Our catalogue customers are small machine shops and labs that put a robot on a lathe, a press or a test rig. They keep asking for something to pick up round parts such as bearing rings and hubs. I'd like a three-jaw, air-driven centring gripper that grips from outside or inside, about 500 a year. At 6 bar it should hold 4 kg by friction on fingers up to 60 mm long, and give 790 N in total at the finger faces, both ways. Each jaw moves 8 mm. Shop air runs from 3.1 to 6.9 bar, so it has to work on all of that. People want a hose or camera cable straight through the middle, so leave 10 mm clear. If the air fails, a 1 kg ring held from inside mustn't drop.

It bolts to our adapter plates: three M5 threads on a 72 mm circle, with either a 60 H7 recess and one 5 mm diamond pin, or a wider recess and two 5 mm pins opposite each other on that circle, 15 degrees round from a bolt. Recesses are 3 mm deep. Customers' fingers take one M5 screw between two 3 mm dowels, 15 mm apart. Air comes through M5 push-in fittings, or through the plate. Keep it inside a 110 mm circle with the jaws open, under 90 mm tall and below 1.3 kg, because the robots are small. Parts should centre within 0.1 mm. Some units will stand in cold rooms or beside ovens, so -35 to 80 °C. Nobody will ever grease it. No electrics for now, but leave a place for a switch that sees the jaws move.

Our own cost should stay under 300 euros. We're a machining shop. There's no money for casting or forging tools on this one, and a single fitter builds them at the bench.

The designer's answer:

**What 4 kg asks of the air**

Four kilograms weigh 39 N. With greasy steel pads at a friction of 0.1, the fingers must press with 392 N in total, and doubling that for robot moves gives 785 N. So the 790 N in the brief is the real load case. The hard direction is closing, because anything that holds a ring from inside without air works against it.

**One piston for three jaws**

Three small cylinders, one behind each jaw, would need about 24 mm of bore each (263 N / 0.6 MPa) before friction. They would also need a separate mechanism to keep the jaws in step. One central piston centres the work by itself and needs one honed bore.

The bolt circle limits that bore. The M5 clearance holes reach in to a radius of 33.25 mm, so an 80 mm cylinder would cut through them. A 50 mm cylinder with an 18 mm rod gives 1,025 N at 6 bar; after springs, seals and the linkage ratio, 470 N is left at the jaws. A 63 mm cylinder gives 1,718 N and leaves 1.75 mm of wall at the bolt holes. I take 63 mm.

**From 6 mm of piston to 8.5 mm of jaw**

A wedge is the usual rival to levers. With 6 mm of piston stroke it would stand 55° off the axis. At a friction of 0.1 on wedge and guide, the 1,360 N left after springs and seals would give about 630 N, which is too little. A 45° wedge would give enough, but it needs 8.5 mm of stroke, so a cylinder 2.5 mm taller, and sloping hook faces ground into the jaws and the core.

I choose three right-angled levers, with arms of 10 and 14.17 mm. They swing 17.5° to each side of upright, and the jaw moves 1.42 times as far as the piston all the way. Their sides and the jaws' notches are ground flat, and the rod's groove in the round, with no slopes to set up, which suits the cost aim. The price is line contact at the lever ends, so those faces must be hard.

Closing at 6 bar gives (1,718 - 298 - 60) / 1.42 = 960 N before friction in the linkage. I estimate 795 N after it.

**When one jaw meets the work alone**

One lever may then carry the whole piston. The worst case is opening at 6.9 bar from the closed end: 2,045 N of air and 298 N of spring, about 2,340 N. The lever's inner neck sees 2,340 N × 3.5 mm on a section of 9.8 × 3.07 mm, or 530 MPa. That calls for case-hardened 16MnCr5, milled from flat bar. The rod's 2.5 mm flange sees about 410 MPa.

The 6 mm pivot pin takes 2,860 N in double shear, 51 MPa. It presses on the aluminium with about 24 MPa over a full 10 mm seat, and about 40 MPa in the seat that the lock screw's hole shortens to 6 mm. 7075-T6 yields at about 480 MPa and the pin doesn't turn in it, so no bushes are needed.

**A rod with a hole through it**

The rod has a 12 mm bore. It is 18 mm across above the piston and 14 mm below, which leaves the tail a wall of only 0.95 mm. It is turned from 16MnCr5, hardened on the head and upper guide, ground and hard chromed. Three lobes on its head carry one groove for all three levers. They run in the lever slots, which stops the rod turning.

The piston is pushed on and clamped by an M15 × 0.75 nut, so its seal is never screwed round in the bore. This thread just lets the nut pass the tail. At 20 N m the preload is about 6.7 kN (20 / (0.2 × 0.015)). Settling and cold take much of it. I estimate that at least 1.8 kN remains, against 1.1 kN needed to keep the joint shut, which is still to be tested.

**Jaws straight in the aluminium**

In steel, the bare ring around the cylinder alone would weigh 0.42 kg, a third of the allowance. Body, base and piston are therefore 7075-T6. With no tooling money, they are turned from bar and then milled.

Screwed-in steel rails would make the guides replaceable, but add ground parts and fitting time for each jaw. The cost aim decides against them: the hardened jaws run directly in hard-anodised T slots. Each jaw's inner end is hollow, so its foot reaches in beside the rod and gains guided length.

The mounting bolts drop into three open pockets, 30 mm deep. The pivot pins enter from the same pockets. A blackened steel cover closes the top.

**Holding a ring without air**

A check valve in the hose would hold both kinds of grip, but every customer would have to buy one. Six springs under the piston need nothing outside. Each has 1.2 mm wire and a rate of about 3.1 N/mm. Compressed by 10 mm with the jaws open, they give 186 N, or 131 N at the jaws. At a friction of 0.1 that carries 13 N, against 9.8 N for the ring. They take up to 298 N from the closing force. Seal drag doesn't lessen their hold, since it resists the jaws' retreat once the air is gone. Closing has no force to spare for stiffer ones, and they push an outside grip open. So for outside grips and heavier rings the manual requires a double pilot-operated check valve with a hand vent, rated for the room's temperature, at the robot's wrist. It belongs to the robot's air line, and only customers with such work have to buy one. Before release, a test must show how long it keeps each kind of grip with the supply cut.

**Air, seals and the switch**

The two M5 ports sit 11.5 mm apart in height. Each orifice is moved 0.6 mm off its port's axis, which keeps it about 0.5 mm clear of the piston seal's groove at the end of travel. Both passages are repeated in the base for plate feed and closed with M3 screws. O-rings are low-temperature nitrile. There are two hoses at most and no cable.

A plug closes each lever slot and keeps its grease in. A switch holder can take the plug's place and screw, and read the back of the lever, which moves 3 mm toward it on closing.

**One fitter's order of work**

1. The rod seal goes into the body, then the rod from above.
2. With the body turned over, piston, nut, springs and base follow. The base screws catch 3.4 mm before the springs bear, so they draw the base home without a press.
3. Upright again, each jaw slides in from outside with its lever in its notch. The lever stands on a flat sole until its pin is in.
4. Lock screws, plugs, cover and label finish the job.

For service, the plug, lock screw and pin come out, and the jaw and lever follow without opening the cylinder.

**Check against the brief**

- **790 N at 6 bar:** to be tested. I estimate 795 N closing and 1,080 N opening, so closing has almost no margin. If it falls short, a longer piston stroke must lower the levers' ratio, for which there is height left.
- **4 kg on 60 mm fingers:** to be tested. An estimated 530 N, two thirds of 795 N, holds it 1.35 times over at a friction of 0.1; a twofold margin needs pads with 0.15.
- **3.1 to 6.9 bar:** to be tested. At 3.1 bar the estimate for long fingers is 205 N, so even with the better pads the load must drop to about 1.6 kg.
- **8 mm per jaw:** met, with 8.5 mm between stops to cover play and give.
- **10 mm clear bore:** met, 12 mm.
- **1 kg ring without air:** to be tested. The springs' 131 N at the jaws carries 13 N against 9.8 N, and seal drag only resists letting go, but that third in hand must also cover the robot's stop. Above about 0.3 g it doesn't, so the manual must ask for the 0.15 pads, which carry 20 N, and keep stops below 1 g.
- **Plate, fingers and air connections:** met, with M5 clearance holes and two 5 H7 pin holes on the 72 mm circle, a 2.5 mm register for the 3 mm recess, M5 between 3 mm dowels 15 mm apart, and M5 ports. For plate feed, the plate must carry the O-rings and bring air to the base's two holes on a 71 mm circle, and the M5 ports must be plugged.
- **Size:** met without the air fittings, a 100 mm circle and 78.5 mm over register and dowels. A fitting may stand out at most 13 mm from its seat to stay inside 110 mm; longer ones need elbows or plate feed.
- **Mass:** met, below 1.15 kg, which leaves 0.15 kg for a check valve where one is needed.
- **Centring within 0.1 mm:** to be tested; I expect about 0.05 mm.
- **-35 to 80 °C and no greasing:** to be tested, with 4 g of lithium grease with PTFE.
- **Place for a switch:** met; the holder is still to be drawn.
- **One fitter, no casting or forging tools:** met.
- **300 euros:** not costed; the pieces must be priced for 500 a year before release. Bar stock, one cylinder, grinding without slopes, guides without rails and bought pins serve it.

The trade-offs are plain. An outside grip lets go when the air fails, whatever the part weighs, unless the check valve holds it. Worn guides mean a new body, so the test without greasing must also show how long they last. The piston stops metal to metal, so the customer must throttle the exhaust. Full thrust on a single 60 mm finger is outside the rating and needs a stall test. A part clamped off centre can cause it, so the load on finger screw, jaw and T slot must be worked out first, and air pressure or finger length limited if they can't bear it.

design.py (build123d, millimetres) builds the pieces and their assembly, and ends with product, the parts list, where each made piece names the folder of its shop programs. Its other words: bodies: what moves as one, the first standing still; joins: how the copies of a body hold; joints: a tree, each at 0 in the pose drawn; stops: copies that meet at the end of a range; loops: pins that close a linkage; springs: their two ends; order: each copy with the way it comes from, and how far; show: about six seconds of the product at work; stands: false if it is held, hung or bolted down; mounted: what a wall, door or bench holds; along: threaded on before the wire is fixed; yearly: how many are made in a year; spec: the ratings, loads, sizes and flows of such a product; drives: what moves each axis; tools: tool points with their payload; tolerances: datums, sizes and fits that matter, by piece.

FILE: design.py
"""Three-jaw pneumatic centring gripper with a through bore, long stroke, spring-opened.

A double-acting piston moves a hollow rod. The rod's head rocks three elbow levers, and each lever
slides one T-section jaw. Air above the piston closes the jaws; air or the springs below open them.
"""
import math

from build123d import *


# Layout. Heights are over the body's underside; a jaw's own x runs outward and its y across.
JAW_ANGLES = (0, 120, 240)
POCKET_ANGLES = (60, 180, 300)
BREAK = 0.3  # edge breaks and the lead-ins of holes
LEAD = 0.5  # lead-ins of seats and slots
SEAT_LEAD = 0.2  # lead-ins where there is little room
SEAL_RISE, SEAL_LEAD = 0.45, 1.2  # the cone that leads an O-ring in starts clear of the ring
ROD_PLAY, TAIL_PLAY = 0.09, 0.1  # of the rod's two guides; anodising and chrome take 0.06 of it
JAW_PLAY = 0.09  # of the T slides; the coats take 0.04 of it
BALL_PLAY = 0.04  # of the levers' ends, between ground flanks
QUENCH_R = 0.5  # inside corners of hardened pieces
GRIND = 0.12  # left on hardened faces for the wheel

# Body
BODY_D, BODY_H = 85, 58.5
TOP_D, TAPER_H, TOP_R = 81, 8.5, 0.8
BORE_D, ROOF_Z, ROOF_R = 63, 21, 0.4  # cylinder
ROD_D = 18
HEAD_ROOM_D = 21  # room for the rod's head
GUIDE_Z, NECK_W, TEE_W, TEE_H = 44, 11.5, 18, 4
SLOT_W, FLOOR_Z = 10, 28.5  # lever slots; the pockets have the same floor
POCKET_X, POCKET_R, POCKET_FILLET, POCKET_BREAK = 46.5, 16, 1, 0.5
RIDGE_PITCH, RIDGE_W, RIDGE_DEPTH, RIDGE_COUNT = 1, 0.5, 0.2, 28
RIDGE_Z = FLOOR_Z + 1.3
SILL_TURN, SLOT_SILL_TURN = 32, 7.4  # chamfers on the outer edges of the pockets' and the slots' floors: angles about the axis
SILL_REACH = 2.5  # their cutter's depth
RIM_HOLE_D, RIM_HOLE_MOUTH, RIM_HOLE_R, RIM_HOLE_ANGLES = 2, 3, 18.6, (-41, -10, 10, 41)
RIM_HOLE_DEPTH = 3
BOLT_R, BOLT_D = 36, 5.5  # clearance holes for three M5 bolts, ISO 273 medium

# Linkage
TRAVEL = 8.5  # of each jaw, inward from open; play and give leave the rated 8 under load
STROKE = 6  # of the piston
PIVOT_X, PIVOT_Z = 23.5, 36.5
PIVOT_D, PIVOT_L = 6, 30  # ISO 8734 dowel in an H7 seat
CROSS_D, CROSS_MOUTH = 6.5, 8  # the cross holes as they open in the pockets' walls
CROSS_MOUTH_Y = 23.7  # where a cross hole's countersink has that diameter
LOCK_Y, LOCK_HOLE_D = -12.4, 5
LOCK_D, LOCK_L, LOCK_THREAD_Z = 4, 6, 48  # set screw on the pivot pin
INNER_ARM = 10
UPPER_ARM = INNER_ARM * TRAVEL / STROKE
SWING = math.degrees(math.asin(STROKE / 2 / INNER_ARM))  # to each side of upright
INNER_BALL_D, UPPER_BALL_D, HUB_D, LEVER_W = 4, 6, 10, 9.8
INNER_WAIST_R, UPPER_WAIST_R = 4.5, 9
# Until its pin is in, a lever stands on the slot's floor by a flat sole, in the attitude of open jaws
SOLE_GAP, SOLE_TOE, SOLE_R = 0.2, 0.8, 1.5  # its lift once pinned, its reach inside the pivot, its corners
PIVOT_PLAY = 0.03  # in the lever's bore, since the pin is a bought size

# Jaw: origin on its underside, below the finger thread
JAW_X, JAW_H, SHANK_H, PAD_L, END_R = 40, 19.5, 16.5, 20, 0.5
JAW_W, FOOT_W, FOOT_H = NECK_W - JAW_PLAY, 17.6, TEE_H - JAW_PLAY
JAW_L = 32.4  # along its middle; the inner end stays under the cover, and stops 0.8 short of it when closed
HEEL_ARC_R, HEEL_R = 11, 1  # that end is hollow, so that the foot reaches in beside the rod
TOE_X, TOE_Y, TOE_RUN = 8.7, 6.1, 2  # the foot's outer end is chamfered on top from here outward; the cut runs out in air
RELIEF_W, RELIEF_DEPTH, RUN_OUT = 0.8, 0.3, 0.3  # grinding relief over the foot, and the ledge where the wheel ends
NOTCH_X = PIVOT_X + TRAVEL / 2 - JAW_X
NOTCH_H, NOTCH_R, FLARE_H, FLARE_ANGLE = 10.4, 1, 3.5, 30  # seat of the lever's upper end
FINGER_THREAD_D, DOWEL_PITCH, DOWEL_PROUD = 5, 15, 5.5  # finger face: M5 between two ISO 8734 dowels
FINGER_THREAD_L, FINGER_DRILL_L = 9, 12
DOWEL_D = 3
DOWEL_L, DOWEL_SEAT_D = 12, 2.98  # pressed into a reamed seat, which in the jaw lies outside the case
SEAT_REAM_PAST, SEAT_DRILL_PAST = 0.5, 1.2  # room under a pressed dowel

# Slot plug: origin on its underside, below its screw. It is the blank of a sensor seat: the holder of an optional
# inductive switch takes its place and its screw, and reads the back of the lever, which moves 3 mm toward it on closing.
PLUG_X, PLUG_W, PLUG_H, PLUG_R = 37.2, SLOT_W - 0.1, GUIDE_Z - FLOOR_Z - 0.2, 0.6
PLUG_L = 8.8
PLUG_SCREW_D, PLUG_SCREW_L, PLUG_SEAT_Y = 3, 10, 7.5
OVAL_D = 6.2  # that screw's counterbore, which breaks out of the skin as an oval
LIP_X, LIP_Y, LIP_D = 38.6, 12.1, 5  # a small flat blunts the oval's thin lip

# Cover: origin on the face that sits on the body
COVER_D, COVER_H, COVER_BORE = 36, 4.5, 14.5
COVER_SCREW_R, COVER_SCREW_D = 13.5, 3
COVER_SCREW_L = 10
COVER_SLOT_W, COVER_SLOT_H = 12, 2.5
COVER_SLOT_X, COVER_SLOT_R = 8.3, 1.6  # radii of a slot's end, about the axis, and of its corners
COVER_PILOT_D, COVER_PILOT_H, SKIRT_D, SKIRT_H = HEAD_ROOM_D - 0.1, 1.5, 16.4, 8.5

# Base: origin on its joint face
BASE_H, BOSS_H = 7, 2.5
BOSS_D = 60 - 0.04  # register, left uncoated: a slip fit in the adapter plate's 60 H7 recess
SPIGOT_D, SPIGOT_H, BASE_HUB_H = BORE_D - 0.05, 4.5, 4.1
WELL_W, WELL_Z, WELL_LEAD = 11, -7, 1  # ring-shaped seat of the springs, and its lead-in
AIR_GAP_W, AIR_GAP_H = 10, 0.6  # lets air through the spigot while the piston lies on it
BASE_SCREW_ANGLES, BASE_SCREW_D, BASE_SCREW_L = range(30, 360, 60), 4, 16  # they catch 3.4 before the springs bear
BASE_SCREW_ROOM_D, BASE_SCREW_ROOM_H = 8, 4.4
BASE_DOWEL_ANGLES, BASE_DOWEL_L, BASE_DOWEL_PROUD, BASE_DOWEL_HOLE = (0, 130), 10, 3.5, 3.1  # uneven: the base seats one way only
LOCATOR_ANGLES, LOCATOR_D = (165, 345), 5  # H7, for the adapter's ISO 8734 dowels: both without the register, or one diamond pin with it

# Air: M5 x 0.8 ports for push-in fittings
PORT_ANGLES, PORT_HEIGHTS = (223.5, 196.5), (18, 6.5)  # closing port, opening port
PORT_D, SPOT_D, SPOT_DEPTH = 5, 12.5, 0.8
PORT_THREAD_L, PORT_DRILL_L, ORIFICE_D = 5, 8, 2.5
ORIFICE_SHIFTS = (0.6, -0.6)  # above each port's axis, which keeps them clear of the piston seal's track
FEED_R, FEED_D, FEED_PLUG_D, FEED_PLUG_L = 35.5, 2, 3, 4  # both ports again in the base, M3, for mounting without hoses
FEED_THREAD_L = 5.5

# Piston: origin on its underside
PISTON_D, PISTON_H, CROWN_D = BORE_D - 0.2, ROOF_Z - STROKE - SPIGOT_H, BORE_D - 4
LAND_Z, LAND_H = 1.75, 6
STOP_D, STOP_H, ROD_SEAT_H = 26, 0.5, 4
ROD_THREAD_D, ROD_THREAD_P, THREAD_LEAD = 15, 0.75, 0.5  # DIN 13-4: the nut passes the tail, and the rod keeps a wide shoulder
WEB_H, WEB_BORE = 2, ROD_THREAD_D + 0.1  # clamped between the rod's shoulder and the nut
NUT_AF, NUT_H, NUT_BEVEL = 20, 4, 20  # tightened to 20 N m
NUT_ROOM_D, NUT_ROOM_H = 30, PISTON_H - ROD_SEAT_H - WEB_H  # takes a deep socket over the rod's tail
PISTON_Z = ROOF_Z - PISTON_H  # jaws open
SPRING_R, SPRING_ANGLES, SPRING_POCKET_D, SPRING_POCKET_H = 21.5, range(0, 360, 60), 10.5, 7
SPRING_D, SPRING_WIRE, SPRING_COILS, SPRING_FREE = 10, 1.2, 10, 34.5
SPRING_L = PISTON_Z + SPRING_POCKET_H - WELL_Z

# Rod: origin in the middle of the head's groove
ROD_Z = PIVOT_Z + STROKE / 2  # jaws open
THROUGH_D, TUBE_D = 12, 14
TUBE_TOP = 18
TAIL_END = STROKE - BASE_H - BOSS_H - ROD_Z  # flush with the register when the jaws are closed
HEAD_D, HEAD_HUB_D, GROOVE_D, LOBE_W, LOBE_R = 30.6, 19, 22.6, 9.2, 3.5
FLANGE_H = 2.5  # one lobe bears the whole piston when a single jaw meets the work
HEAD_H = INNER_BALL_D + 2 * FLANGE_H
SHOULDER = ROOF_Z - ROD_SEAT_H - ROD_Z
THREAD_END = PISTON_Z - ROD_Z
UNDERCUT_D, UNDERCUT_W, GROOVE_R = 14, 2, 1

# O-rings, in low-temperature nitrile: bore, cord, and the groove's diameter, width and middle height
PISTON_SEAL = (58, 2.5, 58.8, 3.15, LAND_Z + LAND_H / 2)
ROD_SEAL = (ROD_D, 2, 21.3, 2.5, (ROOF_Z + FLOOR_Z) / 2)
TAIL_SEAL = (TUBE_D, 2, 17.3, 2.5, -1.1)
JOINT_SEAL = (ROD_D, 1.5, 20.3, 2, PISTON_H - ROD_SEAT_H / 2)
BASE_SEAL = (60, 1.5, 60.7, 2, 2.1)  # captive on the spigot
# Face seal: bore, cord, and the diameter and depth of its recess in the body
FEED_SEAL = (3, 1, 5, 0.75)

LABEL_ANGLE, LABEL_W, LABEL_H, LABEL_Z, LABEL_T, LABEL_R = 296.3, 26, 15.5, 11.3, 0.15, 1.5
FILM_MARGIN, FILM_T = 1.2, 0.1  # the clear film over the label

# Metric screws: pitch, clearance hole, cap head's diameter, keys of cap screw and set screw
PITCH = {3: 0.5, 4: 0.7, 5: 0.8}
CLEARANCE = {3: 3.4, 4: 4.5}
CAP_HEAD = {3: 5.5, 4: 7}
CAP_KEY = {3: 2.5, 4: 3}
SET_KEY = {3: 1.5, 4: 2}
SUNK_HEAD_D, SUNK_KEY = 6.72, 2  # ISO 10642 M3
COVER_THREAD_L, BASE_THREAD_L, DRILL_PAST = 7, 15, 2.5

ON_FLOOR = (Align.CENTER, Align.CENTER, Align.MIN)


def polar(r, angle):
    return r * math.cos(math.radians(angle)), r * math.sin(math.radians(angle))


def around(angles, x=0, y=0, z=0):
    """The place (x, y, z) in the frame of each of these directions, with x along it."""
    return [Rot(0, 0, a) * Pos(x, y, z) for a in angles]


def groove(seal, d):
    """Corners of an O-ring's groove in a face of diameter d, from below."""
    _, _, root, width, z = seal
    return [(d / 2, z - width / 2), (root / 2, z - width / 2), (root / 2, z + width / 2), (d / 2, z + width / 2)]


def turned(profile):
    """The solid that a profile of (radius, height) sweeps about z."""
    with BuildPart() as solid:
        with BuildSketch(Plane.XZ):
            Polygon(*profile, align=None)
        revolve(axis=Axis.Z)
    return solid.part


def point_length(d):
    """Height of a 118 degree drill point."""
    return d / 2 / math.tan(math.radians(59))


def drilled(*steps, lead=BREAK, point=True):
    """The room of a hole that runs down from z = 0: steps of (diameter, depth), a lead-in and a drill point."""
    r, z = steps[0][0] / 2, -lead
    profile = [(0, 0), (r + lead, 0)] if lead else [(0, 0)]
    for d, depth in steps:
        profile += [(d / 2, z), (d / 2, -depth)]
        z = -depth
    return turned(profile + [(0, z - point * point_length(steps[-1][0]))])


def tapped(d, length, lead=BREAK):
    return drilled((d, length), (d - PITCH[d], length + DRILL_PAST), lead=lead)


def dowel_seat(depth):
    return drilled((DOWEL_SEAT_D, depth + SEAT_REAM_PAST), (DOWEL_D - 0.2, depth + SEAT_DRILL_PAST), lead=SEAT_LEAD)


def rim_holes():
    """The small holes along a pocket's rim, with the pocket on +x."""
    return [(POCKET_X - x, y) for x, y in (polar(RIM_HOLE_R, a) for a in RIM_HOLE_ANGLES)]


def pocket_room():
    """A bolt pocket about its own axis: a blended floor, a ridged wall and a chamfered rim."""
    wall = []
    for k in range(RIDGE_COUNT):
        z = RIDGE_Z + k * RIDGE_PITCH
        wall += [(POCKET_R, z), (POCKET_R + RIDGE_DEPTH, z), (POCKET_R + RIDGE_DEPTH, z + RIDGE_W), (POCKET_R, z + RIDGE_W)]
    with BuildPart() as room:
        with BuildSketch(Plane.XZ) as section:
            Polygon((0, FLOOR_Z), (POCKET_R, FLOOR_Z), *wall, (POCKET_R, BODY_H - POCKET_BREAK),
                    (POCKET_R + 2 * POCKET_BREAK, BODY_H + POCKET_BREAK), (0, BODY_H + POCKET_BREAK), align=None)
            fillet(section.vertices().group_by(Axis.Y)[0].sort_by(Axis.X)[-1], POCKET_FILLET)
        revolve(axis=Axis.Z)
    return room.part


def sill_chamfer(turn):
    """What a 90 degree cutter takes off the outer edge of a floor that lies on +x."""
    reach = SILL_REACH
    x, z = BODY_D / 2 - POCKET_BREAK + reach, FLOOR_Z - reach
    with BuildPart() as cut:
        with BuildSketch(Plane.XZ.rotated((0, 0, -turn / 2))):
            Polygon((x, z), (x + reach, FLOOR_Z), (x - reach, FLOOR_Z), align=None)
        revolve(axis=Axis.Z, revolution_arc=turn)
        with Locations(*around((-turn / 2, turn / 2), x, 0, z)):
            Cone(0, reach, reach, align=ON_FLOOR)
    return cut.part


def make_body():
    r, bore = BODY_D / 2, BORE_D / 2
    _, _, recess_d, recess_h = FEED_SEAL
    outward, downward = Rot(0, 90, 0), Rot(180, 0, 0)
    sides = (Rot(-90, 0, 0), Rot(90, 0, 0))  # turn a hole's mouth to +y, to -y
    with BuildPart() as body:
        with BuildSketch(Plane.XZ) as section:
            Polygon((bore + SEAL_RISE, 0), (r - BREAK, 0), (r, BREAK), (r, BODY_H - TAPER_H), (TOP_D / 2, BODY_H),
                    (HEAD_ROOM_D / 2 + LEAD, BODY_H), (HEAD_ROOM_D / 2, BODY_H - LEAD), (HEAD_ROOM_D / 2, FLOOR_Z),
                    (ROD_D / 2 + LEAD, FLOOR_Z), (ROD_D / 2, FLOOR_Z - LEAD), *groove(ROD_SEAL, ROD_D)[::-1],
                    (ROD_D / 2, ROOF_Z + BREAK), (ROD_D / 2 + BREAK, ROOF_Z), (bore, ROOF_Z), (bore, SEAL_LEAD), align=None)
            fillet(section.vertices().sort_by_distance((bore, ROOF_Z))[0], ROOF_R)
            fillet(section.vertices().group_by(Axis.Y)[-1].sort_by(Axis.X)[-1], TOP_R)
        revolve(axis=Axis.Z)

        # T slots, with the lever slots under them
        for angle in JAW_ANGLES:
            with BuildSketch(Plane.YZ.rotated((0, 0, angle))):
                for width, z0, z1 in ((SLOT_W, FLOOR_Z, GUIDE_Z), (TEE_W, GUIDE_Z, GUIDE_Z + TEE_H), (NECK_W, GUIDE_Z + TEE_H, BODY_H)):
                    with Locations((0, z0)):
                        Rectangle(width, z1 - z0, align=(Align.CENTER, Align.MIN))
                with Locations((0, GUIDE_Z + TEE_H)):
                    Trapezoid(NECK_W + 2 * LEAD, LEAD, 45, align=(Align.CENTER, Align.MIN))
            extrude(amount=r + 1, mode=Mode.SUBTRACT)
        with Locations(*around(JAW_ANGLES)):
            add(sill_chamfer(SLOT_SILL_TURN), mode=Mode.SUBTRACT)

        # Bolt pockets
        with Locations(*around(POCKET_ANGLES, POCKET_X)):
            add(pocket_room(), mode=Mode.SUBTRACT)
        with Locations(*around(POCKET_ANGLES)):
            add(sill_chamfer(SILL_TURN), mode=Mode.SUBTRACT)
        with Locations(*around(POCKET_ANGLES, BOLT_R, 0, FLOOR_Z)):
            add(drilled((BOLT_D, FLOOR_Z)), mode=Mode.SUBTRACT)
        with Locations(*[p for x, y in rim_holes() for p in around(POCKET_ANGLES, x, y, BODY_H)]):
            add(drilled((RIM_HOLE_D, RIM_HOLE_DEPTH), lead=(RIM_HOLE_MOUTH - RIM_HOLE_D) / 2), mode=Mode.SUBTRACT)

        # Pivot seats, their lock screws, and the screws of the slot plugs
        sink = (CROSS_MOUTH - CROSS_D) / 2
        cross = turned([(0, 0), (PIVOT_D / 2, 0), (PIVOT_D / 2, PIVOT_L / 2), (CROSS_D / 2, PIVOT_L / 2 + BREAK / 2),
                        (CROSS_D / 2, CROSS_MOUTH_Y - sink), (CROSS_MOUTH / 2 + 1, CROSS_MOUTH_Y + 1),
                        (CROSS_MOUTH / 2 + 1, r), (0, r)])
        with Locations(*[p * side for p in around(JAW_ANGLES, PIVOT_X, 0, PIVOT_Z) for side in sides]):
            add(cross, mode=Mode.SUBTRACT)
        with Locations(*around(JAW_ANGLES, PIVOT_X, LOCK_Y, BODY_H)):
            add(drilled((LOCK_HOLE_D, BODY_H - LOCK_THREAD_Z), (LOCK_D, BODY_H - PIVOT_Z), lead=LEAD, point=False), mode=Mode.SUBTRACT)
        with Locations(*[p * sides[0] for p in around(JAW_ANGLES, PLUG_X, r, PIVOT_Z)]):
            add(drilled((OVAL_D, r - PLUG_SEAT_Y), (CLEARANCE[PLUG_SCREW_D], r), lead=0, point=False), mode=Mode.SUBTRACT)
        with Locations(*[p * sides[0] for p in around(JAW_ANGLES, LIP_X, r, PIVOT_Z)]):
            add(drilled((LIP_D, r - LIP_Y), lead=0, point=False), mode=Mode.SUBTRACT)

        # Air ports, each with an orifice into the cylinder and a feed from the base
        for angle, z, shift in zip(PORT_ANGLES, PORT_HEIGHTS, ORIFICE_SHIFTS):
            with Locations(Rot(0, 0, angle) * Pos(r, 0, z) * outward):
                add(drilled((SPOT_D, SPOT_DEPTH), lead=0, point=False), mode=Mode.SUBTRACT)
                with Locations((0, 0, -SPOT_DEPTH)):
                    add(drilled((PORT_D, PORT_THREAD_L), (PORT_D - PITCH[PORT_D], PORT_DRILL_L), point=False), mode=Mode.SUBTRACT)
            with Locations(Rot(0, 0, angle) * Pos(r, 0, z + shift) * outward):
                add(drilled((ORIFICE_D, r - bore + 1), lead=0), mode=Mode.SUBTRACT)
            with Locations(Rot(0, 0, angle) * Pos(FEED_R, 0, 0) * downward):
                add(drilled((recess_d, recess_h), (FEED_D, z), lead=0), mode=Mode.SUBTRACT)

        # Cover and base fixings
        with Locations(*around(POCKET_ANGLES, COVER_SCREW_R, 0, BODY_H)):
            add(tapped(COVER_SCREW_D, COVER_THREAD_L, lead=0), mode=Mode.SUBTRACT)
        with Locations(*[p * downward for p in around(BASE_SCREW_ANGLES, BOLT_R)]):
            add(tapped(BASE_SCREW_D, BASE_THREAD_L), mode=Mode.SUBTRACT)
        with Locations(*[p * downward for p in around(BASE_DOWEL_ANGLES, BOLT_R)]):
            add(dowel_seat(BASE_DOWEL_L - BASE_DOWEL_PROUD), mode=Mode.SUBTRACT)
    return body.part


def make_base():
    r, spigot, boss, bore = BODY_D / 2, SPIGOT_D / 2, BOSS_D / 2, TUBE_D / 2
    foot = -BASE_H - BOSS_H
    downward = Rot(180, 0, 0)
    with BuildPart() as base:
        with BuildSketch(Plane.XZ):
            Polygon((bore + LEAD, foot), (boss - LEAD, foot), (boss, foot + LEAD), (boss, -BASE_H), (r - BREAK, -BASE_H),
                    (r, BREAK - BASE_H), (r, -BREAK), (r - BREAK, 0), (spigot, 0), *groove(BASE_SEAL, SPIGOT_D),
                    (spigot, SPIGOT_H - SEAT_LEAD), (spigot - SEAT_LEAD, SPIGOT_H), (SPRING_R, SPIGOT_H), (SPRING_R, BASE_HUB_H), (bore + BREAK, BASE_HUB_H),
                    (bore, BASE_HUB_H - BREAK), *groove(TAIL_SEAL, TUBE_D)[::-1], (bore, foot + LEAD), align=None)
        revolve(axis=Axis.Z)
        with BuildSketch(Plane.XZ):
            inner, outer = SPRING_R - WELL_W / 2, SPRING_R + WELL_W / 2
            Polygon((inner, WELL_Z), (outer, WELL_Z), (outer, SPIGOT_H - WELL_LEAD), (outer + WELL_LEAD, SPIGOT_H), (inner - WELL_LEAD, SPIGOT_H),
                    (inner - WELL_LEAD, BASE_HUB_H), (inner, BASE_HUB_H - WELL_LEAD), align=None)
        revolve(axis=Axis.Z, mode=Mode.SUBTRACT)
        with Locations(*around(PORT_ANGLES[1:], spigot - WELL_W / 4, 0, SPIGOT_H - AIR_GAP_H)):
            Box(WELL_W, AIR_GAP_W, AIR_GAP_H, align=ON_FLOOR, mode=Mode.SUBTRACT)
        with Locations(*around(POCKET_ANGLES, BOLT_R)):
            add(drilled((BOLT_D, BASE_H)), mode=Mode.SUBTRACT)
        with Locations(*around(BASE_DOWEL_ANGLES, BOLT_R)):
            add(drilled((BASE_DOWEL_HOLE, BASE_DOWEL_PROUD + 1)), mode=Mode.SUBTRACT)
        with Locations(*[p * downward for p in around(PORT_ANGLES, FEED_R, 0, -BASE_H)]):
            add(tapped(FEED_PLUG_D, FEED_THREAD_L, lead=0), mode=Mode.SUBTRACT)
        with Locations(*[p * downward for p in around(BASE_SCREW_ANGLES, BOLT_R, 0, -BASE_H)]):
            add(drilled((BASE_SCREW_ROOM_D, BASE_SCREW_ROOM_H), (CLEARANCE[BASE_SCREW_D], BASE_H), lead=0), mode=Mode.SUBTRACT)
        with Locations(*[p * downward for p in around(LOCATOR_ANGLES, BOLT_R, 0, -BASE_H)]):
            add(drilled((LOCATOR_D, BASE_H)), mode=Mode.SUBTRACT)
    return base.part


def cover_slot_plan():
    """The room of a jaw's shank in the cover, with the jaw on +x."""
    with BuildSketch() as plan:
        Rectangle(COVER_D, COVER_SLOT_W, align=(Align.MIN, Align.CENTER))
        Circle(COVER_SLOT_X, mode=Mode.SUBTRACT)
        fillet(plan.vertices().group_by(Axis.X)[0], COVER_SLOT_R)
    return plan.sketch


def make_cover():
    r, bore, pilot, skirt = COVER_D / 2, COVER_BORE / 2, COVER_PILOT_D / 2, SKIRT_D / 2
    with BuildPart() as cover:
        with BuildSketch(Plane.XZ):
            Polygon((bore + BREAK, -SKIRT_H), (skirt, -SKIRT_H), (skirt, -COVER_PILOT_H), (pilot - BREAK, -COVER_PILOT_H),
                    (pilot, BREAK - COVER_PILOT_H), (pilot, 0), (r, 0), (r, COVER_H - BREAK), (r - BREAK, COVER_H),
                    (bore, COVER_H), (bore, BREAK - SKIRT_H), align=None)
        revolve(axis=Axis.Z)
        with BuildSketch(Plane.XY.offset(COVER_SLOT_H)):
            with Locations(*around(JAW_ANGLES)):
                add(cover_slot_plan())
        extrude(amount=-COVER_SLOT_H - COVER_PILOT_H, mode=Mode.SUBTRACT)
        with Locations(*around(POCKET_ANGLES, COVER_SCREW_R, 0, COVER_H)):
            CounterSinkHole(CLEARANCE[COVER_SCREW_D] / 2, SUNK_HEAD_D / 2, COVER_H, counter_sink_angle=90)
    return cover.part


def jaw_plan(width, corner=HEEL_R, pad=False):
    """The jaw, or only its pad, seen from above: the outer end has the body's radius, and the inner end is hollow."""
    end = PAD_L / 2
    heel = end - JAW_L - HEEL_ARC_R
    start = -end if pad else heel
    with BuildSketch() as plan:
        with Locations((start, 0)):
            Rectangle(end - start + 1, width, align=(Align.MIN, Align.CENTER))
        if not pad:
            with Locations((heel, 0)):
                Circle(HEEL_ARC_R, mode=Mode.SUBTRACT)
            if corner:
                fillet(plan.vertices().group_by(Axis.X)[0], corner)
        with Locations((end - BODY_D / 2, 0)):
            Circle(BODY_D / 2, mode=Mode.INTERSECT)
        fillet(plan.vertices().filter_by_position(Axis.X, 0, end - 0.1), END_R)
    return plan.sketch


def make_jaw():
    flare = FLARE_H * math.tan(math.radians(FLARE_ANGLE))
    half = UPPER_BALL_D / 2
    with BuildPart() as jaw:
        extrude(jaw_plan(FOOT_W), amount=FOOT_H)
        chamfer(jaw.faces().sort_by(Axis.Z)[0].edges(), BREAK)
        extrude(Plane.XY.offset(FOOT_H) * jaw_plan(JAW_W + 2 * RUN_OUT, corner=0), amount=GRIND)
        extrude(Plane.XY.offset(FOOT_H) * jaw_plan(JAW_W), amount=SHANK_H - FOOT_H)
        extrude(Plane.XY.offset(SHANK_H) * jaw_plan(JAW_W, pad=True), amount=JAW_H - SHANK_H)
        fillet(jaw.edges().filter_by_position(Axis.Z, SHANK_H - 0.1, SHANK_H + 0.1).filter_by(Axis.Y).sort_by(Axis.X)[-1], QUENCH_R)
        chamfer(jaw.faces().sort_by(Axis.Z)[-1].edges(), BREAK)
        for side in (1, -1):
            with BuildSketch(Plane.YZ):
                y = side * FOOT_W / 2
                Polygon((y, FOOT_H), (y - side * LEAD, FOOT_H), (y, FOOT_H - LEAD), align=None)
                with Locations((side * JAW_W / 2, FOOT_H + GRIND + RELIEF_W / 2)):
                    Rectangle(2 * RELIEF_DEPTH, RELIEF_W)
            extrude(amount=JAW_L, both=True, mode=Mode.SUBTRACT)
            with BuildSketch(Plane.XZ.offset(side * TOE_Y)):
                with Locations((TOE_X, FOOT_H)):
                    Polygon((0, 0), (TOE_RUN, -TOE_RUN), (TOE_RUN, 0), align=None)
            extrude(amount=side * FOOT_W, mode=Mode.SUBTRACT)
        with BuildSketch(Plane.XZ) as notch:
            with Locations((NOTCH_X, 0)):
                Polygon((half + flare, 0), (half, FLARE_H), (half, NOTCH_H), (-half, NOTCH_H), (-half, FLARE_H), (-half - flare, 0), align=None)
            fillet(notch.vertices().group_by(Axis.Y)[-1], NOTCH_R)
        extrude(amount=FOOT_W, both=True, mode=Mode.SUBTRACT)
        with Locations((0, 0, JAW_H)):
            add(drilled((FINGER_THREAD_D, FINGER_THREAD_L), (FINGER_THREAD_D - PITCH[FINGER_THREAD_D], FINGER_DRILL_L), lead=0), mode=Mode.SUBTRACT)
            with GridLocations(DOWEL_PITCH, 0, 2, 1):
                add(dowel_seat(DOWEL_L - DOWEL_PROUD), mode=Mode.SUBTRACT)
    return jaw.part


def lever_path():
    """The lever's outline, clockwise, as (end, centre, clockwise), with no centre on a line: the inner arm lies on -x, the upper arm on +y."""
    hub, path = HUB_D / 2, []
    for length, end_d, waist, angle in ((INNER_ARM, INNER_BALL_D, INNER_WAIST_R, 180), (UPPER_ARM, UPPER_BALL_D, UPPER_WAIST_R, 90)):
        ball = (end_d - BALL_PLAY) / 2
        spread = math.degrees(math.acos(((hub + waist) ** 2 + length ** 2 - (ball + waist) ** 2) / (2 * length * (hub + waist))))
        tip = Vector(polar(length, angle))
        first, second = (Vector(polar(hub + waist, angle + s * spread)) for s in (1, -1))
        path += [(first.normalized() * hub, Vector(), True), (tip + (first - tip).normalized() * ball, first, False),
                 (tip + (second - tip).normalized() * ball, tip, True), (second.normalized() * hub, second, False)]
    out, down = Vector(polar(1, SWING)), Vector(polar(1, SWING - 90))
    depth = PIVOT_Z - FLOOR_Z - SOLE_GAP - SOLE_R
    heel, toe = out * (hub - SOLE_R) + down * depth, down * depth - out * SOLE_TOE
    front = toe.normalized().rotate(Axis.Z, -math.degrees(math.acos((hub - SOLE_R) / toe.length)))
    return path + [(out * hub, Vector(), True), (heel + out * SOLE_R, None, None), (heel + down * SOLE_R, heel, True),
                   (toe + down * SOLE_R, None, None), (toe + front * SOLE_R, toe, True), (front * hub, None, None)]


def make_lever():
    path = lever_path()
    with BuildPart() as lever:
        with BuildSketch():
            with BuildLine():
                for (start, _, _), (end, centre, clockwise) in zip(path[-1:] + path, path):
                    if centre is None:
                        Line(start, end)
                    else:
                        TangentArc(start, end, tangent=(start - centre).cross(Vector(0, 0, 1 if clockwise else -1)))
            make_face()
            Circle((PIVOT_D + PIVOT_PLAY) / 2, mode=Mode.SUBTRACT)
        extrude(amount=LEVER_W / 2, both=True)
        chamfer([e for e in lever.edges().filter_by(GeomType.CIRCLE) if e.is_closed], LEAD)
    return lever.part


def lobe_plan():
    """The rod's head seen from above: three lobes on a hub."""
    with BuildSketch() as plan:
        Circle(HEAD_HUB_D / 2)
        with Locations(*around(JAW_ANGLES, HEAD_D / 2)):
            Rectangle(HEAD_D * 2 / 3, LOBE_W)
        fillet([v for v in plan.vertices() if abs(math.hypot(v.X, v.Y) - HEAD_HUB_D / 2) < 1e-3], LOBE_R)
    return plan.sketch


def make_rod():
    bore, tube, rod = THROUGH_D / 2, (TUBE_D - TAIL_PLAY) / 2, (ROD_D - ROD_PLAY) / 2
    head, top, gap, thread = HEAD_D / 2, HEAD_H / 2, INNER_BALL_D / 2, ROD_THREAD_D / 2
    with BuildPart() as part:
        with BuildSketch(Plane.XZ) as section:
            Polygon((bore, TAIL_END), (tube - SEAL_RISE, TAIL_END), (tube, TAIL_END + SEAL_LEAD), (tube, THREAD_END),
                    (thread - THREAD_LEAD, THREAD_END), (thread, THREAD_END + THREAD_LEAD), (thread, SHOULDER), (rod - SEAL_RISE, SHOULDER),
                    (rod, SHOULDER + SEAL_LEAD), (rod, -top), (head - BREAK, -top), (head, BREAK - top), (head, -gap - LEAD), (head - LEAD, -gap),
                    (GROOVE_D / 2, -gap), (GROOVE_D / 2, gap), (head - LEAD, gap), (head, gap + LEAD), (head, top - LEAD),
                    (head - LEAD, top), (tube, top), (tube, TUBE_TOP - BREAK), (tube - BREAK, TUBE_TOP), (bore, TUBE_TOP), align=None)
            fillet([v for v in section.vertices() if abs(v.X - GROOVE_D / 2) < 1e-3], GROOVE_R)
            fillet([v for v in section.vertices() if abs(abs(v.Y) - top) < 1e-3 and v.X < HEAD_HUB_D / 2], QUENCH_R)
            with Locations((UNDERCUT_D / 2, SHOULDER)):
                RectangleRounded(UNDERCUT_W, UNDERCUT_W, QUENCH_R, align=(Align.MIN, Align.MAX), mode=Mode.SUBTRACT)
        revolve(axis=Axis.Z)
        with BuildSketch():
            Circle(HEAD_D)
            add(lobe_plan(), mode=Mode.SUBTRACT)
        extrude(amount=top, both=True, mode=Mode.SUBTRACT)
    return part.part


def make_piston():
    r, crown, hub, seat, web, room = PISTON_D / 2, CROWN_D / 2, STOP_D / 2, ROD_D / 2, WEB_BORE / 2, NUT_ROOM_D / 2
    land_top, crown_top, shoulder = LAND_Z + LAND_H, PISTON_H - STOP_H, PISTON_H - ROD_SEAT_H
    with BuildPart() as piston:
        with BuildSketch(Plane.XZ):
            Polygon((web, NUT_ROOM_H), (room, NUT_ROOM_H), (room, BREAK), (room + BREAK, 0), (crown, 0), (crown, LAND_Z),
                    (r - BREAK, LAND_Z), (r, LAND_Z + BREAK), *groove(PISTON_SEAL, PISTON_D), (r, land_top - BREAK),
                    (r - BREAK, land_top), (crown, land_top), (crown, crown_top), (hub, crown_top), (hub, PISTON_H),
                    (seat + BREAK, PISTON_H), (seat, PISTON_H - BREAK), *groove(JOINT_SEAL, ROD_D)[::-1],
                    (seat, shoulder), (web, shoulder), align=None)
        revolve(axis=Axis.Z)
        with Locations(*[p * Rot(180, 0, 0) for p in around(SPRING_ANGLES, SPRING_R)]):
            add(drilled((SPRING_POCKET_D, SPRING_POCKET_H), point=False), mode=Mode.SUBTRACT)
    return piston.part


def make_piston_nut():
    """It bears on its face at z = NUT_H; the corners of the other face lead the socket on."""
    flats, thread = NUT_AF / 2, ROD_THREAD_D / 2
    with BuildPart() as nut:
        with BuildSketch():
            RegularPolygon(flats, 6, major_radius=False)
        extrude(amount=NUT_H)
        with BuildSketch(Plane.XZ):
            Polygon((thread, 0), (flats, 0), (flats + NUT_H, NUT_H * math.tan(math.radians(NUT_BEVEL))), (flats + NUT_H, NUT_H), (thread, NUT_H), align=None)
        revolve(axis=Axis.Z, mode=Mode.INTERSECT)
    return nut.part


def make_slot_plug():
    with BuildPart() as plug:
        with BuildSketch(Plane.YZ):
            RectangleRounded(PLUG_W, PLUG_H, PLUG_R, align=(Align.CENTER, Align.MIN))
        extrude(amount=PLUG_L / 2, both=True)
        chamfer(plug.faces().filter_by(Axis.X).edges(), BREAK)
        with Locations(Pos(0, 0, PIVOT_Z - FLOOR_Z) * Rot(90, 0, 0)):
            Cylinder(PLUG_SCREW_D / 2, PLUG_W, mode=Mode.SUBTRACT)
    return plug.part


def make_spring():
    with BuildPart() as spring:
        Cylinder(SPRING_D / 2, SPRING_L, align=ON_FLOOR)
        Cylinder(SPRING_D / 2 - SPRING_WIRE, SPRING_L, align=ON_FLOOR, mode=Mode.SUBTRACT)
    return spring.part


def sticker(margin, thickness):
    """A film on the body's skin, facing +x, so much larger than the label all round."""
    with BuildPart() as film:
        with BuildSketch(Plane.YZ):
            RectangleRounded(2 * polar(BODY_D / 2, math.degrees((LABEL_W + 2 * margin) / BODY_D))[1], LABEL_H + 2 * margin, LABEL_R)
        extrude(amount=BODY_D)
        Cylinder(BODY_D / 2 + thickness, 2 * LABEL_H, mode=Mode.INTERSECT)
        Cylinder(BODY_D / 2, 2 * LABEL_H, mode=Mode.SUBTRACT)
    return film.part


def make_label():
    return sticker(0, LABEL_T)


def make_label_film():
    with BuildPart() as film:
        add(sticker(FILM_MARGIN, LABEL_T + FILM_T))
        add(make_label(), mode=Mode.SUBTRACT)
    return film.part


def make_dowel(d, length):
    """ISO 8734; the chamfered end, which goes in first, lies on z = 0."""
    with BuildPart() as pin:
        Cylinder(d / 2, length, align=ON_FLOOR)
        fillet(pin.edges().sort_by(Axis.Z)[-1], 0.08 * d)
        chamfer(pin.edges().sort_by(Axis.Z)[0], 0.1 * d)
    return pin.part


def with_socket(profile, key, top, depth):
    with BuildPart() as screw:
        add(turned(profile))
        with BuildSketch(Plane.XY.offset(top)):
            RegularPolygon(key / 2, 6, major_radius=False)
        extrude(amount=-depth, mode=Mode.SUBTRACT)
    return screw.part


def screw_tip(d, length):
    return [(0, -length), (0.38 * d, -length), (d / 2, 0.12 * d - length)]


def make_cap_screw(d, length):
    head = CAP_HEAD[d] / 2
    return with_socket([*screw_tip(d, length), (d / 2, 0), (head, 0), (head, 0.9 * d), (head - 0.1 * d, d), (0, d)], CAP_KEY[d], d, 0.55 * d)


def make_set_screw(d, length):
    return with_socket([*screw_tip(d, length), (d / 2, 0), (0, 0)], SET_KEY[d], 0, 0.39 * length)


def make_cover_screw():
    d, head = COVER_SCREW_D, SUNK_HEAD_D / 2
    return with_socket([*screw_tip(d, COVER_SCREW_L), (d / 2, d / 2 - head), (head, 0), (0, 0)], SUNK_KEY, 0, 1.3)


def make_o_ring(seal):
    bore, cord = seal[:2]
    with BuildPart() as ring:
        Torus((bore + cord) / 2, cord / 2)
    return ring.part

Z0 = BOSS_H + BASE_H  # the body's underside over the floor
UP, FLIP = Pos(0, 0, Z0), Rot(180, 0, 0)
JAW_Z = GUIDE_Z + JAW_PLAY / 2

if __name__ == "__main__":
    jaw, lever, plug, spring = make_jaw(), make_lever(), make_slot_plug(), make_spring()
    finger_dowel, base_dowel, pivot_pin = make_dowel(DOWEL_D, DOWEL_L), make_dowel(DOWEL_D, BASE_DOWEL_L), make_dowel(PIVOT_D, PIVOT_L)
    cover_screw, base_screw, plug_screw = make_cover_screw(), make_cap_screw(BASE_SCREW_D, BASE_SCREW_L), make_cap_screw(PLUG_SCREW_D, PLUG_SCREW_L)
    pin_screw, port_plug, feed_seal = make_set_screw(LOCK_D, LOCK_L), make_set_screw(FEED_PLUG_D, FEED_PLUG_L), make_o_ring(FEED_SEAL)
    jaw_places = around(JAW_ANGLES, JAW_X, 0, Z0 + JAW_Z)
    assembly = Compound(children=[
        UP * make_body(),  # Body-1
        UP * make_base(),  # Base-1
        Pos(0, 0, Z0 + BODY_H) * make_cover(),  # Cover-1
        Pos(0, 0, Z0 + ROD_Z) * make_rod(),  # Rod-1
        Pos(0, 0, Z0 + PISTON_Z) * make_piston(),  # Piston-1
        Pos(0, 0, Z0 + PISTON_Z + NUT_ROOM_H - NUT_H) * make_piston_nut(),  # Piston nut, thread lock-1
        *[p * jaw for p in jaw_places],  # Jaw
        *[p * Pos(s * DOWEL_PITCH / 2, 0, JAW_H + DOWEL_PROUD - DOWEL_L) * finger_dowel for p in jaw_places for s in (-1, 1)],  # Jaw dowel
        *[p * Rot(0, SWING, 0) * Rot(90, 0, 0) * lever for p in around(JAW_ANGLES, PIVOT_X, 0, Z0 + PIVOT_Z)],  # Lever
        *[p * Rot(90, 0, 0) * pivot_pin for p in around(JAW_ANGLES, PIVOT_X, PIVOT_L / 2, Z0 + PIVOT_Z)],  # Pivot pin
        *[p * pin_screw for p in around(JAW_ANGLES, PIVOT_X, LOCK_Y, Z0 + PIVOT_Z + PIVOT_D / 2 + LOCK_L)],  # Pin screw, thread lock
        *[p * plug for p in around(JAW_ANGLES, PLUG_X, (SLOT_W - PLUG_W) / 2, Z0 + FLOOR_Z)],  # Slot plug
        *[p * Rot(-90, 0, 0) * plug_screw for p in around(JAW_ANGLES, PLUG_X, PLUG_SEAT_Y, Z0 + PIVOT_Z)],  # Plug screw, thread lock
        *[p * spring for p in around(SPRING_ANGLES, SPRING_R, 0, Z0 + WELL_Z)],  # Spring
        *[p * cover_screw for p in around(POCKET_ANGLES, COVER_SCREW_R, 0, Z0 + BODY_H + COVER_H)],  # Cover screw, thread lock
        *[p * FLIP * base_screw for p in around(BASE_SCREW_ANGLES, BOLT_R, 0, BOSS_H + BASE_SCREW_ROOM_H)],  # Base screw, thread lock
        *[p * FLIP * base_dowel for p in around(BASE_DOWEL_ANGLES, BOLT_R, 0, Z0 + BASE_DOWEL_L - BASE_DOWEL_PROUD)],  # Base dowel
        *[p * FLIP * port_plug for p in around(PORT_ANGLES, FEED_R, 0, BOSS_H + BREAK)],  # Port plug, thread sealant
        Pos(0, 0, Z0 + PISTON_Z + PISTON_SEAL[-1]) * make_o_ring(PISTON_SEAL),  # Piston seal-1
        Pos(0, 0, Z0 + PISTON_Z + JOINT_SEAL[-1]) * make_o_ring(JOINT_SEAL),  # Joint seal-1
        Pos(0, 0, Z0 + ROD_SEAL[-1]) * make_o_ring(ROD_SEAL),  # Rod seal-1
        Pos(0, 0, Z0 + TAIL_SEAL[-1]) * make_o_ring(TAIL_SEAL),  # Tail seal-1
        Pos(0, 0, Z0 + BASE_SEAL[-1]) * make_o_ring(BASE_SEAL),  # Base seal-1
        *[p * feed_seal for p in around(PORT_ANGLES, FEED_R, 0, Z0 + FEED_SEAL[-1] / 2)],  # Port seal
        Rot(0, 0, LABEL_ANGLE) * Pos(0, 0, Z0 + LABEL_Z) * make_label(),  # Label-1
        Rot(0, 0, LABEL_ANGLE) * Pos(0, 0, Z0 + LABEL_Z) * make_label_film(),  # Label film-1
    ])


def at(angle, x, y=0, z=0):
    """A point or direction of a jaw's frame, in the product's."""
    return list(Vector(x, y, z).rotate(Axis.Z, angle))


def copies(name, count):
    return [f"{name}-{k + 1}" for k in range(count)]


def o_ring(seal):
    return {"bought": f"ORING {seal[0]}x{seal[1]}", "material": "rubber NBR", "finish": "black rubber"}


def dowel(d, length, finish="ground steel"):
    return {"bought": f"hardened dowel pin {d} m6 x {length}, {finish}, ISO 8734", "material": "hardened steel, 60 HRC", "finish": finish}


def rod_thread(male, z0, z1):
    return [{"male": male, "d": ROD_THREAD_D, "pitch": ROD_THREAD_P, "from": [0, 0, z0], "to": [0, 0, z1]}]


def fit(d, z, size, **more):
    """A toleranced round face about a piece's own axis."""
    return {"at": [0, 0, z], "d": d, "size": size, **more}


def seal_groove(seal, size):
    return fit(seal[2], seal[-1], size, ra=1.6)


def faces(place, *points):
    return [{"at": list(point), "place": place} for point in points]


RATED_BAR, SUPPLY_BAR, RATED_TRAVEL, JAW_FORCE, PAYLOAD_KG = 6, 6.9, 8, 263, 4
RATED_FORCE, PEAK_FORCE = (round(bar / 10 * math.pi / 4 * (BORE_D ** 2 - ROD_D ** 2)) for bar in (RATED_BAR, SUPPLY_BAR))
JAWS = list(enumerate(JAW_ANGLES, 1))
HARD_ANODISED, BLACK_ANODISED, BLACK_OXIDE = "#655f52 hard anodised aluminium", "#2b2c2e anodised aluminium", "#202125 blackened steel"
SPOT_R = BODY_D / 2 - SPOT_DEPTH

# Supply: filtered air at 3.1 to 6.9 bar from the robot's 5/2 valve. The upper port closes the jaws and the
# lower one opens them. The gripper has no electric part and no cable.
# Grip at the three pads together, after springs (186 to 298 N), seals (60 N) and greased friction (0.1): at 6 bar
# 795 to 850 N closing and 1080 N or more opening, and at 6.9 bar 945 N and 1230 N or more. That holds 4 kg twice over at
# a friction of 0.1. Fingers 60 mm long give two thirds of the force, and need pads with a friction of 0.15 for 4 kg.
# Without air the jaws open: an outside grip lets go, and the springs keep 130 to 210 N of an inside grip, enough for
# about 1 kg. Heavier work is kept by a pressure-holding check valve in the robot's air line.
# Greased for life at assembly, with a grease for -40 to 120 C that is safe for nitrile; the plugged lever slots hold a store of it.
product = {
    "name": "Three-jaw pneumatic centring gripper",
    "yearly": 500,
    "pieces": {
        "Body": {"folder": "body", "material": "aluminium 7075-T6", "finish": HARD_ANODISED},
        "Base": {"folder": "base", "material": "aluminium 7075-T6", "finish": HARD_ANODISED},
        "Cover": {"folder": "cover", "material": "free-cutting steel 11SMnPb30", "finish": BLACK_OXIDE},
        "Rod": {"folder": "rod", "material": "case-hardening steel 16MnCr5", "finish": "hard chrome",
                "threads": rod_thread(True, THREAD_END, SHOULDER - UNDERCUT_W)},
        "Piston": {"folder": "piston", "material": "aluminium 7075-T6", "finish": "aluminium"},
        "Piston nut, thread lock": {"folder": "piston_nut", "material": "steel C45", "finish": "blackened steel", "threads": rod_thread(False, 0, NUT_H)},
        "Jaw": {"folder": "jaw", "material": "case-hardening steel 16MnCr5", "finish": "#aaa19a satin nickel"},
        "Lever": {"folder": "lever", "material": "case-hardening steel 16MnCr5", "finish": "blackened steel"},
        "Slot plug": {"folder": "slot_plug", "material": "aluminium 6061-T6", "finish": BLACK_ANODISED},
        "Spring": {"folder": "spring", "material": "spring steel", "finish": "phosphated steel"},
        "Jaw dowel": dowel(DOWEL_D, DOWEL_L),
        "Base dowel": dowel(DOWEL_D, BASE_DOWEL_L),
        "Pivot pin": dowel(PIVOT_D, PIVOT_L, "blackened steel"),
        "Pin screw, thread lock": {"bought": f"ISO4026 M{LOCK_D}x{LOCK_L}", "finish": "blackened steel"},
        "Plug screw, thread lock": {"bought": f"ISO4762 M{PLUG_SCREW_D}x{PLUG_SCREW_L}", "finish": "blackened steel"},
        "Cover screw, thread lock": {"bought": f"ISO10642 M{COVER_SCREW_D}x{COVER_SCREW_L}", "finish": BLACK_OXIDE},
        "Base screw, thread lock": {"bought": f"ISO4762 M{BASE_SCREW_D}x{BASE_SCREW_L}", "finish": "blackened steel"},
        "Port plug, thread sealant": {"bought": f"ISO4026 M{FEED_PLUG_D}x{FEED_PLUG_L}", "finish": "blackened steel"},
        "Piston seal": o_ring(PISTON_SEAL),
        "Joint seal": o_ring(JOINT_SEAL),
        "Rod seal": o_ring(ROD_SEAL),
        "Tail seal": o_ring(TAIL_SEAL),
        "Base seal": o_ring(BASE_SEAL),
        "Port seal": o_ring(FEED_SEAL),
        "Label": {"bought": f"self-adhesive polyester label {LABEL_W} x {LABEL_H}", "material": "PET", "finish": "white plastic", "grams": 0.1},
        "Label film": {"bought": "clear self-adhesive polyester laminate", "material": "PET", "finish": "clear", "grams": 0.1},
    },
    "bodies": {
        "frame": ["Body-1"],
        "piston": ["Piston-1", "Rod-1", "Piston nut, thread lock-1", "Piston seal-1", "Joint seal-1"],
        **{f"lever {k}": [f"Lever-{k}"] for k, _ in JAWS},
        **{f"jaw {k}": [f"Jaw-{k}", f"Jaw dowel-{2 * k - 1}", f"Jaw dowel-{2 * k}"] for k, _ in JAWS},
    },
    "joins": [
        *[[f"Jaw dowel-{n}", f"Jaw-{(n + 1) // 2}", "press"] for n in range(1, 7)],
        *[[pin, "Body-1", "press"] for pin in copies("Base dowel", 2)],
        ["Label-1", "Body-1", "glue"],
        ["Label film-1", "Label-1", "glue"],
    ],
    "joints": [
        {"name": "piston", "type": "slide", "on": "frame", "moves": "piston", "at": [0, 0, Z0 + ROOF_Z], "axis": [0, 0, 1], "range": [-STROKE, 0]},
        *[{"name": f"lever {k}", "type": "hinge", "on": "frame", "moves": f"lever {k}", "at": at(a, PIVOT_X, 0, Z0 + PIVOT_Z),
           "axis": at(a, 0, 1), "range": [-2 * SWING, 0]} for k, a in JAWS],
        *[{"name": f"jaw {k}", "type": "slide", "on": "frame", "moves": f"jaw {k}", "at": at(a, JAW_X, 0, Z0 + GUIDE_Z + TEE_H / 2),
           "axis": at(a, 1), "range": [-TRAVEL, 0]} for k, a in JAWS],
    ],
    "loops": [
        *[{"type": "slot", "between": ["piston", f"lever {k}"], "at": at(a, PIVOT_X - polar(INNER_ARM, SWING)[0], 0, Z0 + ROD_Z),
           "axis": at(a, 0, 1), "along": at(a, 1)} for k, a in JAWS],
        *[{"type": "slot", "between": [f"jaw {k}", f"lever {k}"], "at": at(a, JAW_X + NOTCH_X, 0, Z0 + PIVOT_Z + polar(UPPER_ARM, SWING)[0]),
           "axis": at(a, 0, 1), "along": [0, 0, 1]} for k, a in JAWS],
    ],
    "stops": [
        {"joint": "piston", "at": 0, "between": ["Piston-1", "Body-1"]},
        {"joint": "piston", "at": -STROKE, "between": ["Piston-1", "Base-1"]},
    ],
    "springs": [{"copy": name, "from": ["frame", at(a, SPRING_R, 0, Z0 + WELL_Z)], "to": ["piston", at(a, SPRING_R, 0, Z0 + WELL_Z + SPRING_L)]}
                for name, a in zip(copies("Spring", 6), SPRING_ANGLES)],
    # The cylinder's own closing force, at 6 and at 6.9 bar; the springs take 186 to 298 N off it
    "drives": [{"joint": "piston", "by": ["Body-1", "Piston-1"], "rated": RATED_FORCE, "peak": PEAK_FORCE, "speed": 72}],
    "tools": [{"on": "Jaw-1", "at": [JAW_X, 0, Z0 + JAW_Z + JAW_H], "payload_kg": PAYLOAD_KG}],
    "order": [
        {"put": ["Body-1"]},
        {"put": ["Rod seal-1"], "from": [0, 0, -1], "travel": 30},  # every seal and its track is greased
        {"put": ["Rod-1"], "from": [0, 0, 1], "travel": 65},
        # The body is turned over onto a nest whose three forks reach through the slots and hold the rod by its lobes
        {"group": "piston", "steps": [
            {"put": ["Piston-1"]},
            {"put": ["Piston seal-1", "Joint seal-1"], "from": [0, 0, 1], "travel": 12}]},
        {"put": ["@piston"], "from": [0, 0, -1], "travel": 30},
        {"put": ["Piston nut, thread lock-1"], "from": [0, 0, -1], "travel": 25},
        # Port seals and springs lie in the upturned body; the base carries only what is captive, and its screws draw it home
        {"put": copies("Base dowel", 2), "from": [0, 0, -1], "travel": 12},
        {"put": copies("Port seal", 2), "from": [0, 0, -1], "travel": 10},
        {"put": copies("Spring", 6), "from": [0, 0, -1], "travel": 25},
        {"group": "base", "steps": [
            {"put": ["Base-1"]},
            {"put": ["Tail seal-1", "Base seal-1"], "from": [0, 0, 1], "travel": 10},
            {"put": copies("Port plug, thread sealant", 2), "from": [0, 0, -1], "travel": 10}]},
        {"put": ["@base"], "from": [0, 0, -1], "travel": 20},
        {"put": copies("Base screw, thread lock", 6), "from": [0, 0, -1], "travel": 20},
        # Upright again, with the springs holding the rod's groove at its open place. T slot, notch, groove and pivot are greased.
        # One arm holds the jaw and the other the lever, until the lever's sole is on the slot's floor; that arm then pushes on
        # the lever's back until its inner end meets the groove's root. The bore is then within 0.7 of the pin's axis, and the
        # chamfers of pin and bore take up 1.1.
        *[step for k, a in JAWS for step in (
            {"group": f"jaw {k}", "steps": [
                {"put": [f"Jaw-{k}"]},
                {"put": [f"Jaw dowel-{2 * k - 1}", f"Jaw dowel-{2 * k}"], "from": [0, 0, 1], "travel": 12},
                {"put": [f"Lever-{k}"], "from": at(a, 0, 1), "travel": 20}]},
            {"put": [f"@jaw {k}"], "from": at(a, 1), "travel": 40},
            {"put": [f"Pivot pin-{k}"], "from": at(a, 0, -1), "travel": 55},
            {"put": [f"Pin screw, thread lock-{k}"], "from": [0, 0, 1], "travel": 25},
            {"put": [f"Slot plug-{k}"], "from": at(a, 1), "travel": 20},  # it shuts the slot's store of grease in
            {"put": [f"Plug screw, thread lock-{k}"], "from": at(a, 0, 1), "travel": 30})],
        {"put": ["Cover-1"], "from": [0, 0, 1], "travel": 25},
        {"put": copies("Cover screw, thread lock", 3), "from": [0, 0, 1], "travel": 15},
        {"put": ["Label-1"], "from": at(LABEL_ANGLE, 1), "travel": 10},
        {"put": ["Label film-1"], "from": at(LABEL_ANGLE, 1), "travel": 10},
    ],
    "show": [
        {"move": {"piston": -STROKE}, "seconds": 1.5},
        {"move": {"piston": 0}, "seconds": 1.5},
        {"move": {"piston": -STROKE}, "seconds": 0.6},
        {"move": {"piston": 0}, "seconds": 0.6},
        {"move": {"piston": -STROKE}, "seconds": 0.6},
        {"move": {"piston": 0}, "seconds": 1.2},
    ],
    # Before coating. Pivots, lever ends, notches and dowel seats together centre the work within about 0.05.
    "tolerances": {
        "Body": {"general": "ISO 2768-mK", "datums": [at(POCKET_ANGLES[0], BOLT_R + BOLT_D), [BORE_D / 2, 0, ROOF_Z / 2], [BOLT_R, NECK_W / 2, GUIDE_Z + 2 * TEE_H]],
                 "features": [fit(BORE_D, ROOF_Z / 2, "H7", ra=0.4), *[fit(ROD_D, z, "H7", position=0.02, ra=0.4) for z in (ROOF_Z + 1, FLOOR_Z - 1)],
                              seal_groove(ROD_SEAL, "H9"),
                              *faces(0.05, (STOP_D / 2, 0, ROOF_Z), at(POCKET_ANGLES[0], COVER_D / 2, 0, BODY_H), (PIVOT_X, 0, FLOOR_Z)),
                              *faces(0.015, *[at(a, JAW_X - TRAVEL, y, z) for a in JAW_ANGLES
                                              for y, z in ((NECK_W / 2, GUIDE_Z + 2 * TEE_H), (-NECK_W / 2, GUIDE_Z + 2 * TEE_H),
                                                           (TEE_W / 2 - 1, GUIDE_Z), (TEE_W / 2 - 1, GUIDE_Z + TEE_H))]),
                              *[{"at": at(a, PIVOT_X, SLOT_W, PIVOT_Z), "d": PIVOT_D, "size": "H7", "position": 0.04} for a in JAW_ANGLES],
                              *[{"at": at(a, BOLT_R, 0, DOWEL_D), "size": [0, 0.018], "position": 0.04} for a in BASE_DOWEL_ANGLES]]},
        "Base": {"general": "ISO 2768-mK", "datums": [at(POCKET_ANGLES[0], BOLT_R + BOLT_D), [SPIGOT_D / 2, 0, SPIGOT_H - LEAD]],
                 "features": [fit(SPIGOT_D, SPIGOT_H - LEAD, "js6"), fit(SPIGOT_D, LEAD, "js6"), fit(TUBE_D, BASE_HUB_H / 2, "H7", position=0.02, ra=0.8),
                              fit(BOSS_D, -BASE_H - 1, "js7", position=0.04), seal_groove(TAIL_SEAL, "H9"), seal_groove(BASE_SEAL, "h9"),
                              *faces(0.05, (CROWN_D / 2, 0, SPIGOT_H)),
                              *[{"at": at(a, BOLT_R, 0, -BASE_H / 2), "size": "H7", "position": 0.04} for a in LOCATOR_ANGLES]]},
        "Rod": {"general": "ISO 2768-mK",
                "features": [fit(ROD_D - ROD_PLAY, SHOULDER / 2, "js6", ra=0.2), fit(TUBE_D - TAIL_PLAY, (TAIL_END + THREAD_END) / 2, "js6", position=0.01, ra=0.2),
                             *faces(0.005, *[(PIVOT_X - INNER_ARM, 0, s * INNER_BALL_D / 2) for s in (-1, 1)]),
                             *faces(0.05, (ROD_THREAD_D / 2, 0, SHOULDER))]},
        "Piston": {"general": "ISO 2768-mK",
                   "features": [fit(PISTON_D, LAND_Z + 1, "h8", position=0.03), fit(ROD_D, PISTON_H - LEAD, "H7"),
                                fit(WEB_BORE, NUT_ROOM_H + WEB_H / 2, "H10"),
                                seal_groove(PISTON_SEAL, "h9"), seal_groove(JOINT_SEAL, "H9"),
                                *faces(0.05, (CROWN_D / 2 - 1, 0, 0), (STOP_D / 2 - 1, 0, PISTON_H), (ROD_D / 2 - LEAD, 0, PISTON_H - ROD_SEAT_H))]},
        "Lever": {"general": "ISO 2768-mK",
                  "features": [fit(PIVOT_D + PIVOT_PLAY, 0, "JS7"),
                               *[{"at": [x, y, 0], "d": d - BALL_PLAY, "size": [-0.015, 0.015], "position": 0.03}
                                 for x, y, d in ((-INNER_ARM, 0, INNER_BALL_D), (0, UPPER_ARM, UPPER_BALL_D))],
                               *faces(0.02, *[(0, HUB_D / 2, s * LEVER_W / 2) for s in (-1, 1)])]},
        "Jaw": {"general": "ISO 2768-mK", "datums": [[0, 0, 0], [0, JAW_W / 2, JAW_H / 2], [NOTCH_X + UPPER_BALL_D / 2, 0, NOTCH_H / 2]],
                "features": [*[{"at": [s * DOWEL_PITCH / 2, 0, JAW_H - DOWEL_D], "size": [0, 0.018], "position": 0.04} for s in (-1, 1)],
                             *faces(0.005, (0, 0, 0), *[point for s in (-1, 1) for point in (
                                 (0, s * JAW_W / 2, JAW_H / 2), (0, s * (FOOT_W / 2 - 1), FOOT_H), (NOTCH_X + s * UPPER_BALL_D / 2, 0, NOTCH_H / 2))]),
                             *faces(0.05, (NOTCH_X - UPPER_BALL_D, 0, SHANK_H))]},
        "Cover": {"general": "ISO 2768-mK",
                  "features": [fit(COVER_PILOT_D, -COVER_PILOT_H / 2, "h9"), *faces(0.1, *[at(a, COVER_SCREW_R, 0, COVER_SLOT_H) for a in JAW_ANGLES])]},
    },
    "stands": False,
    "mounted": ["Base-1"],
    "spec": {
        "grams": 1130,
        "size": [95, 95, 76],
        "celsius": [-35, 80],
        "lubricant": "4 g of synthetic lithium grease NLGI 2 with PTFE, on seals, cylinder, rod, T slides, pivots and lever ends",
        "mates": [["Body-1", "M5"], ["Jaw-1", "M5"], ["Base-1", f"PCD {2 * BOLT_R}"]],
        "work": [{"drive": "piston", "by": "fluid", "out": "jaw 1", "travel": RATED_TRAVEL, "newtons": 3 * JAW_FORCE, "rated": RATED_FORCE}],
        "loads": [{"in": "Body-1", "bar": SUPPLY_BAR},
                  *[{"on": f"Jaw-{k}", "newtons": JAW_FORCE, "way": at(a, 1), "at": at(a, JAW_X, 0, Z0 + JAW_Z + JAW_H)} for k, a in JAWS]],
        "flows": [{"of": "air", "bar": SUPPLY_BAR, "in": at(a, SPOT_R - 1, 0, Z0 + z),
                   "out": at(a, BORE_D / 2 - 1, 0, Z0 + z + shift), "bore": ORIFICE_D} for a, z, shift in zip(PORT_ANGLES, PORT_HEIGHTS, ORIFICE_SHIFTS)],
    },
}
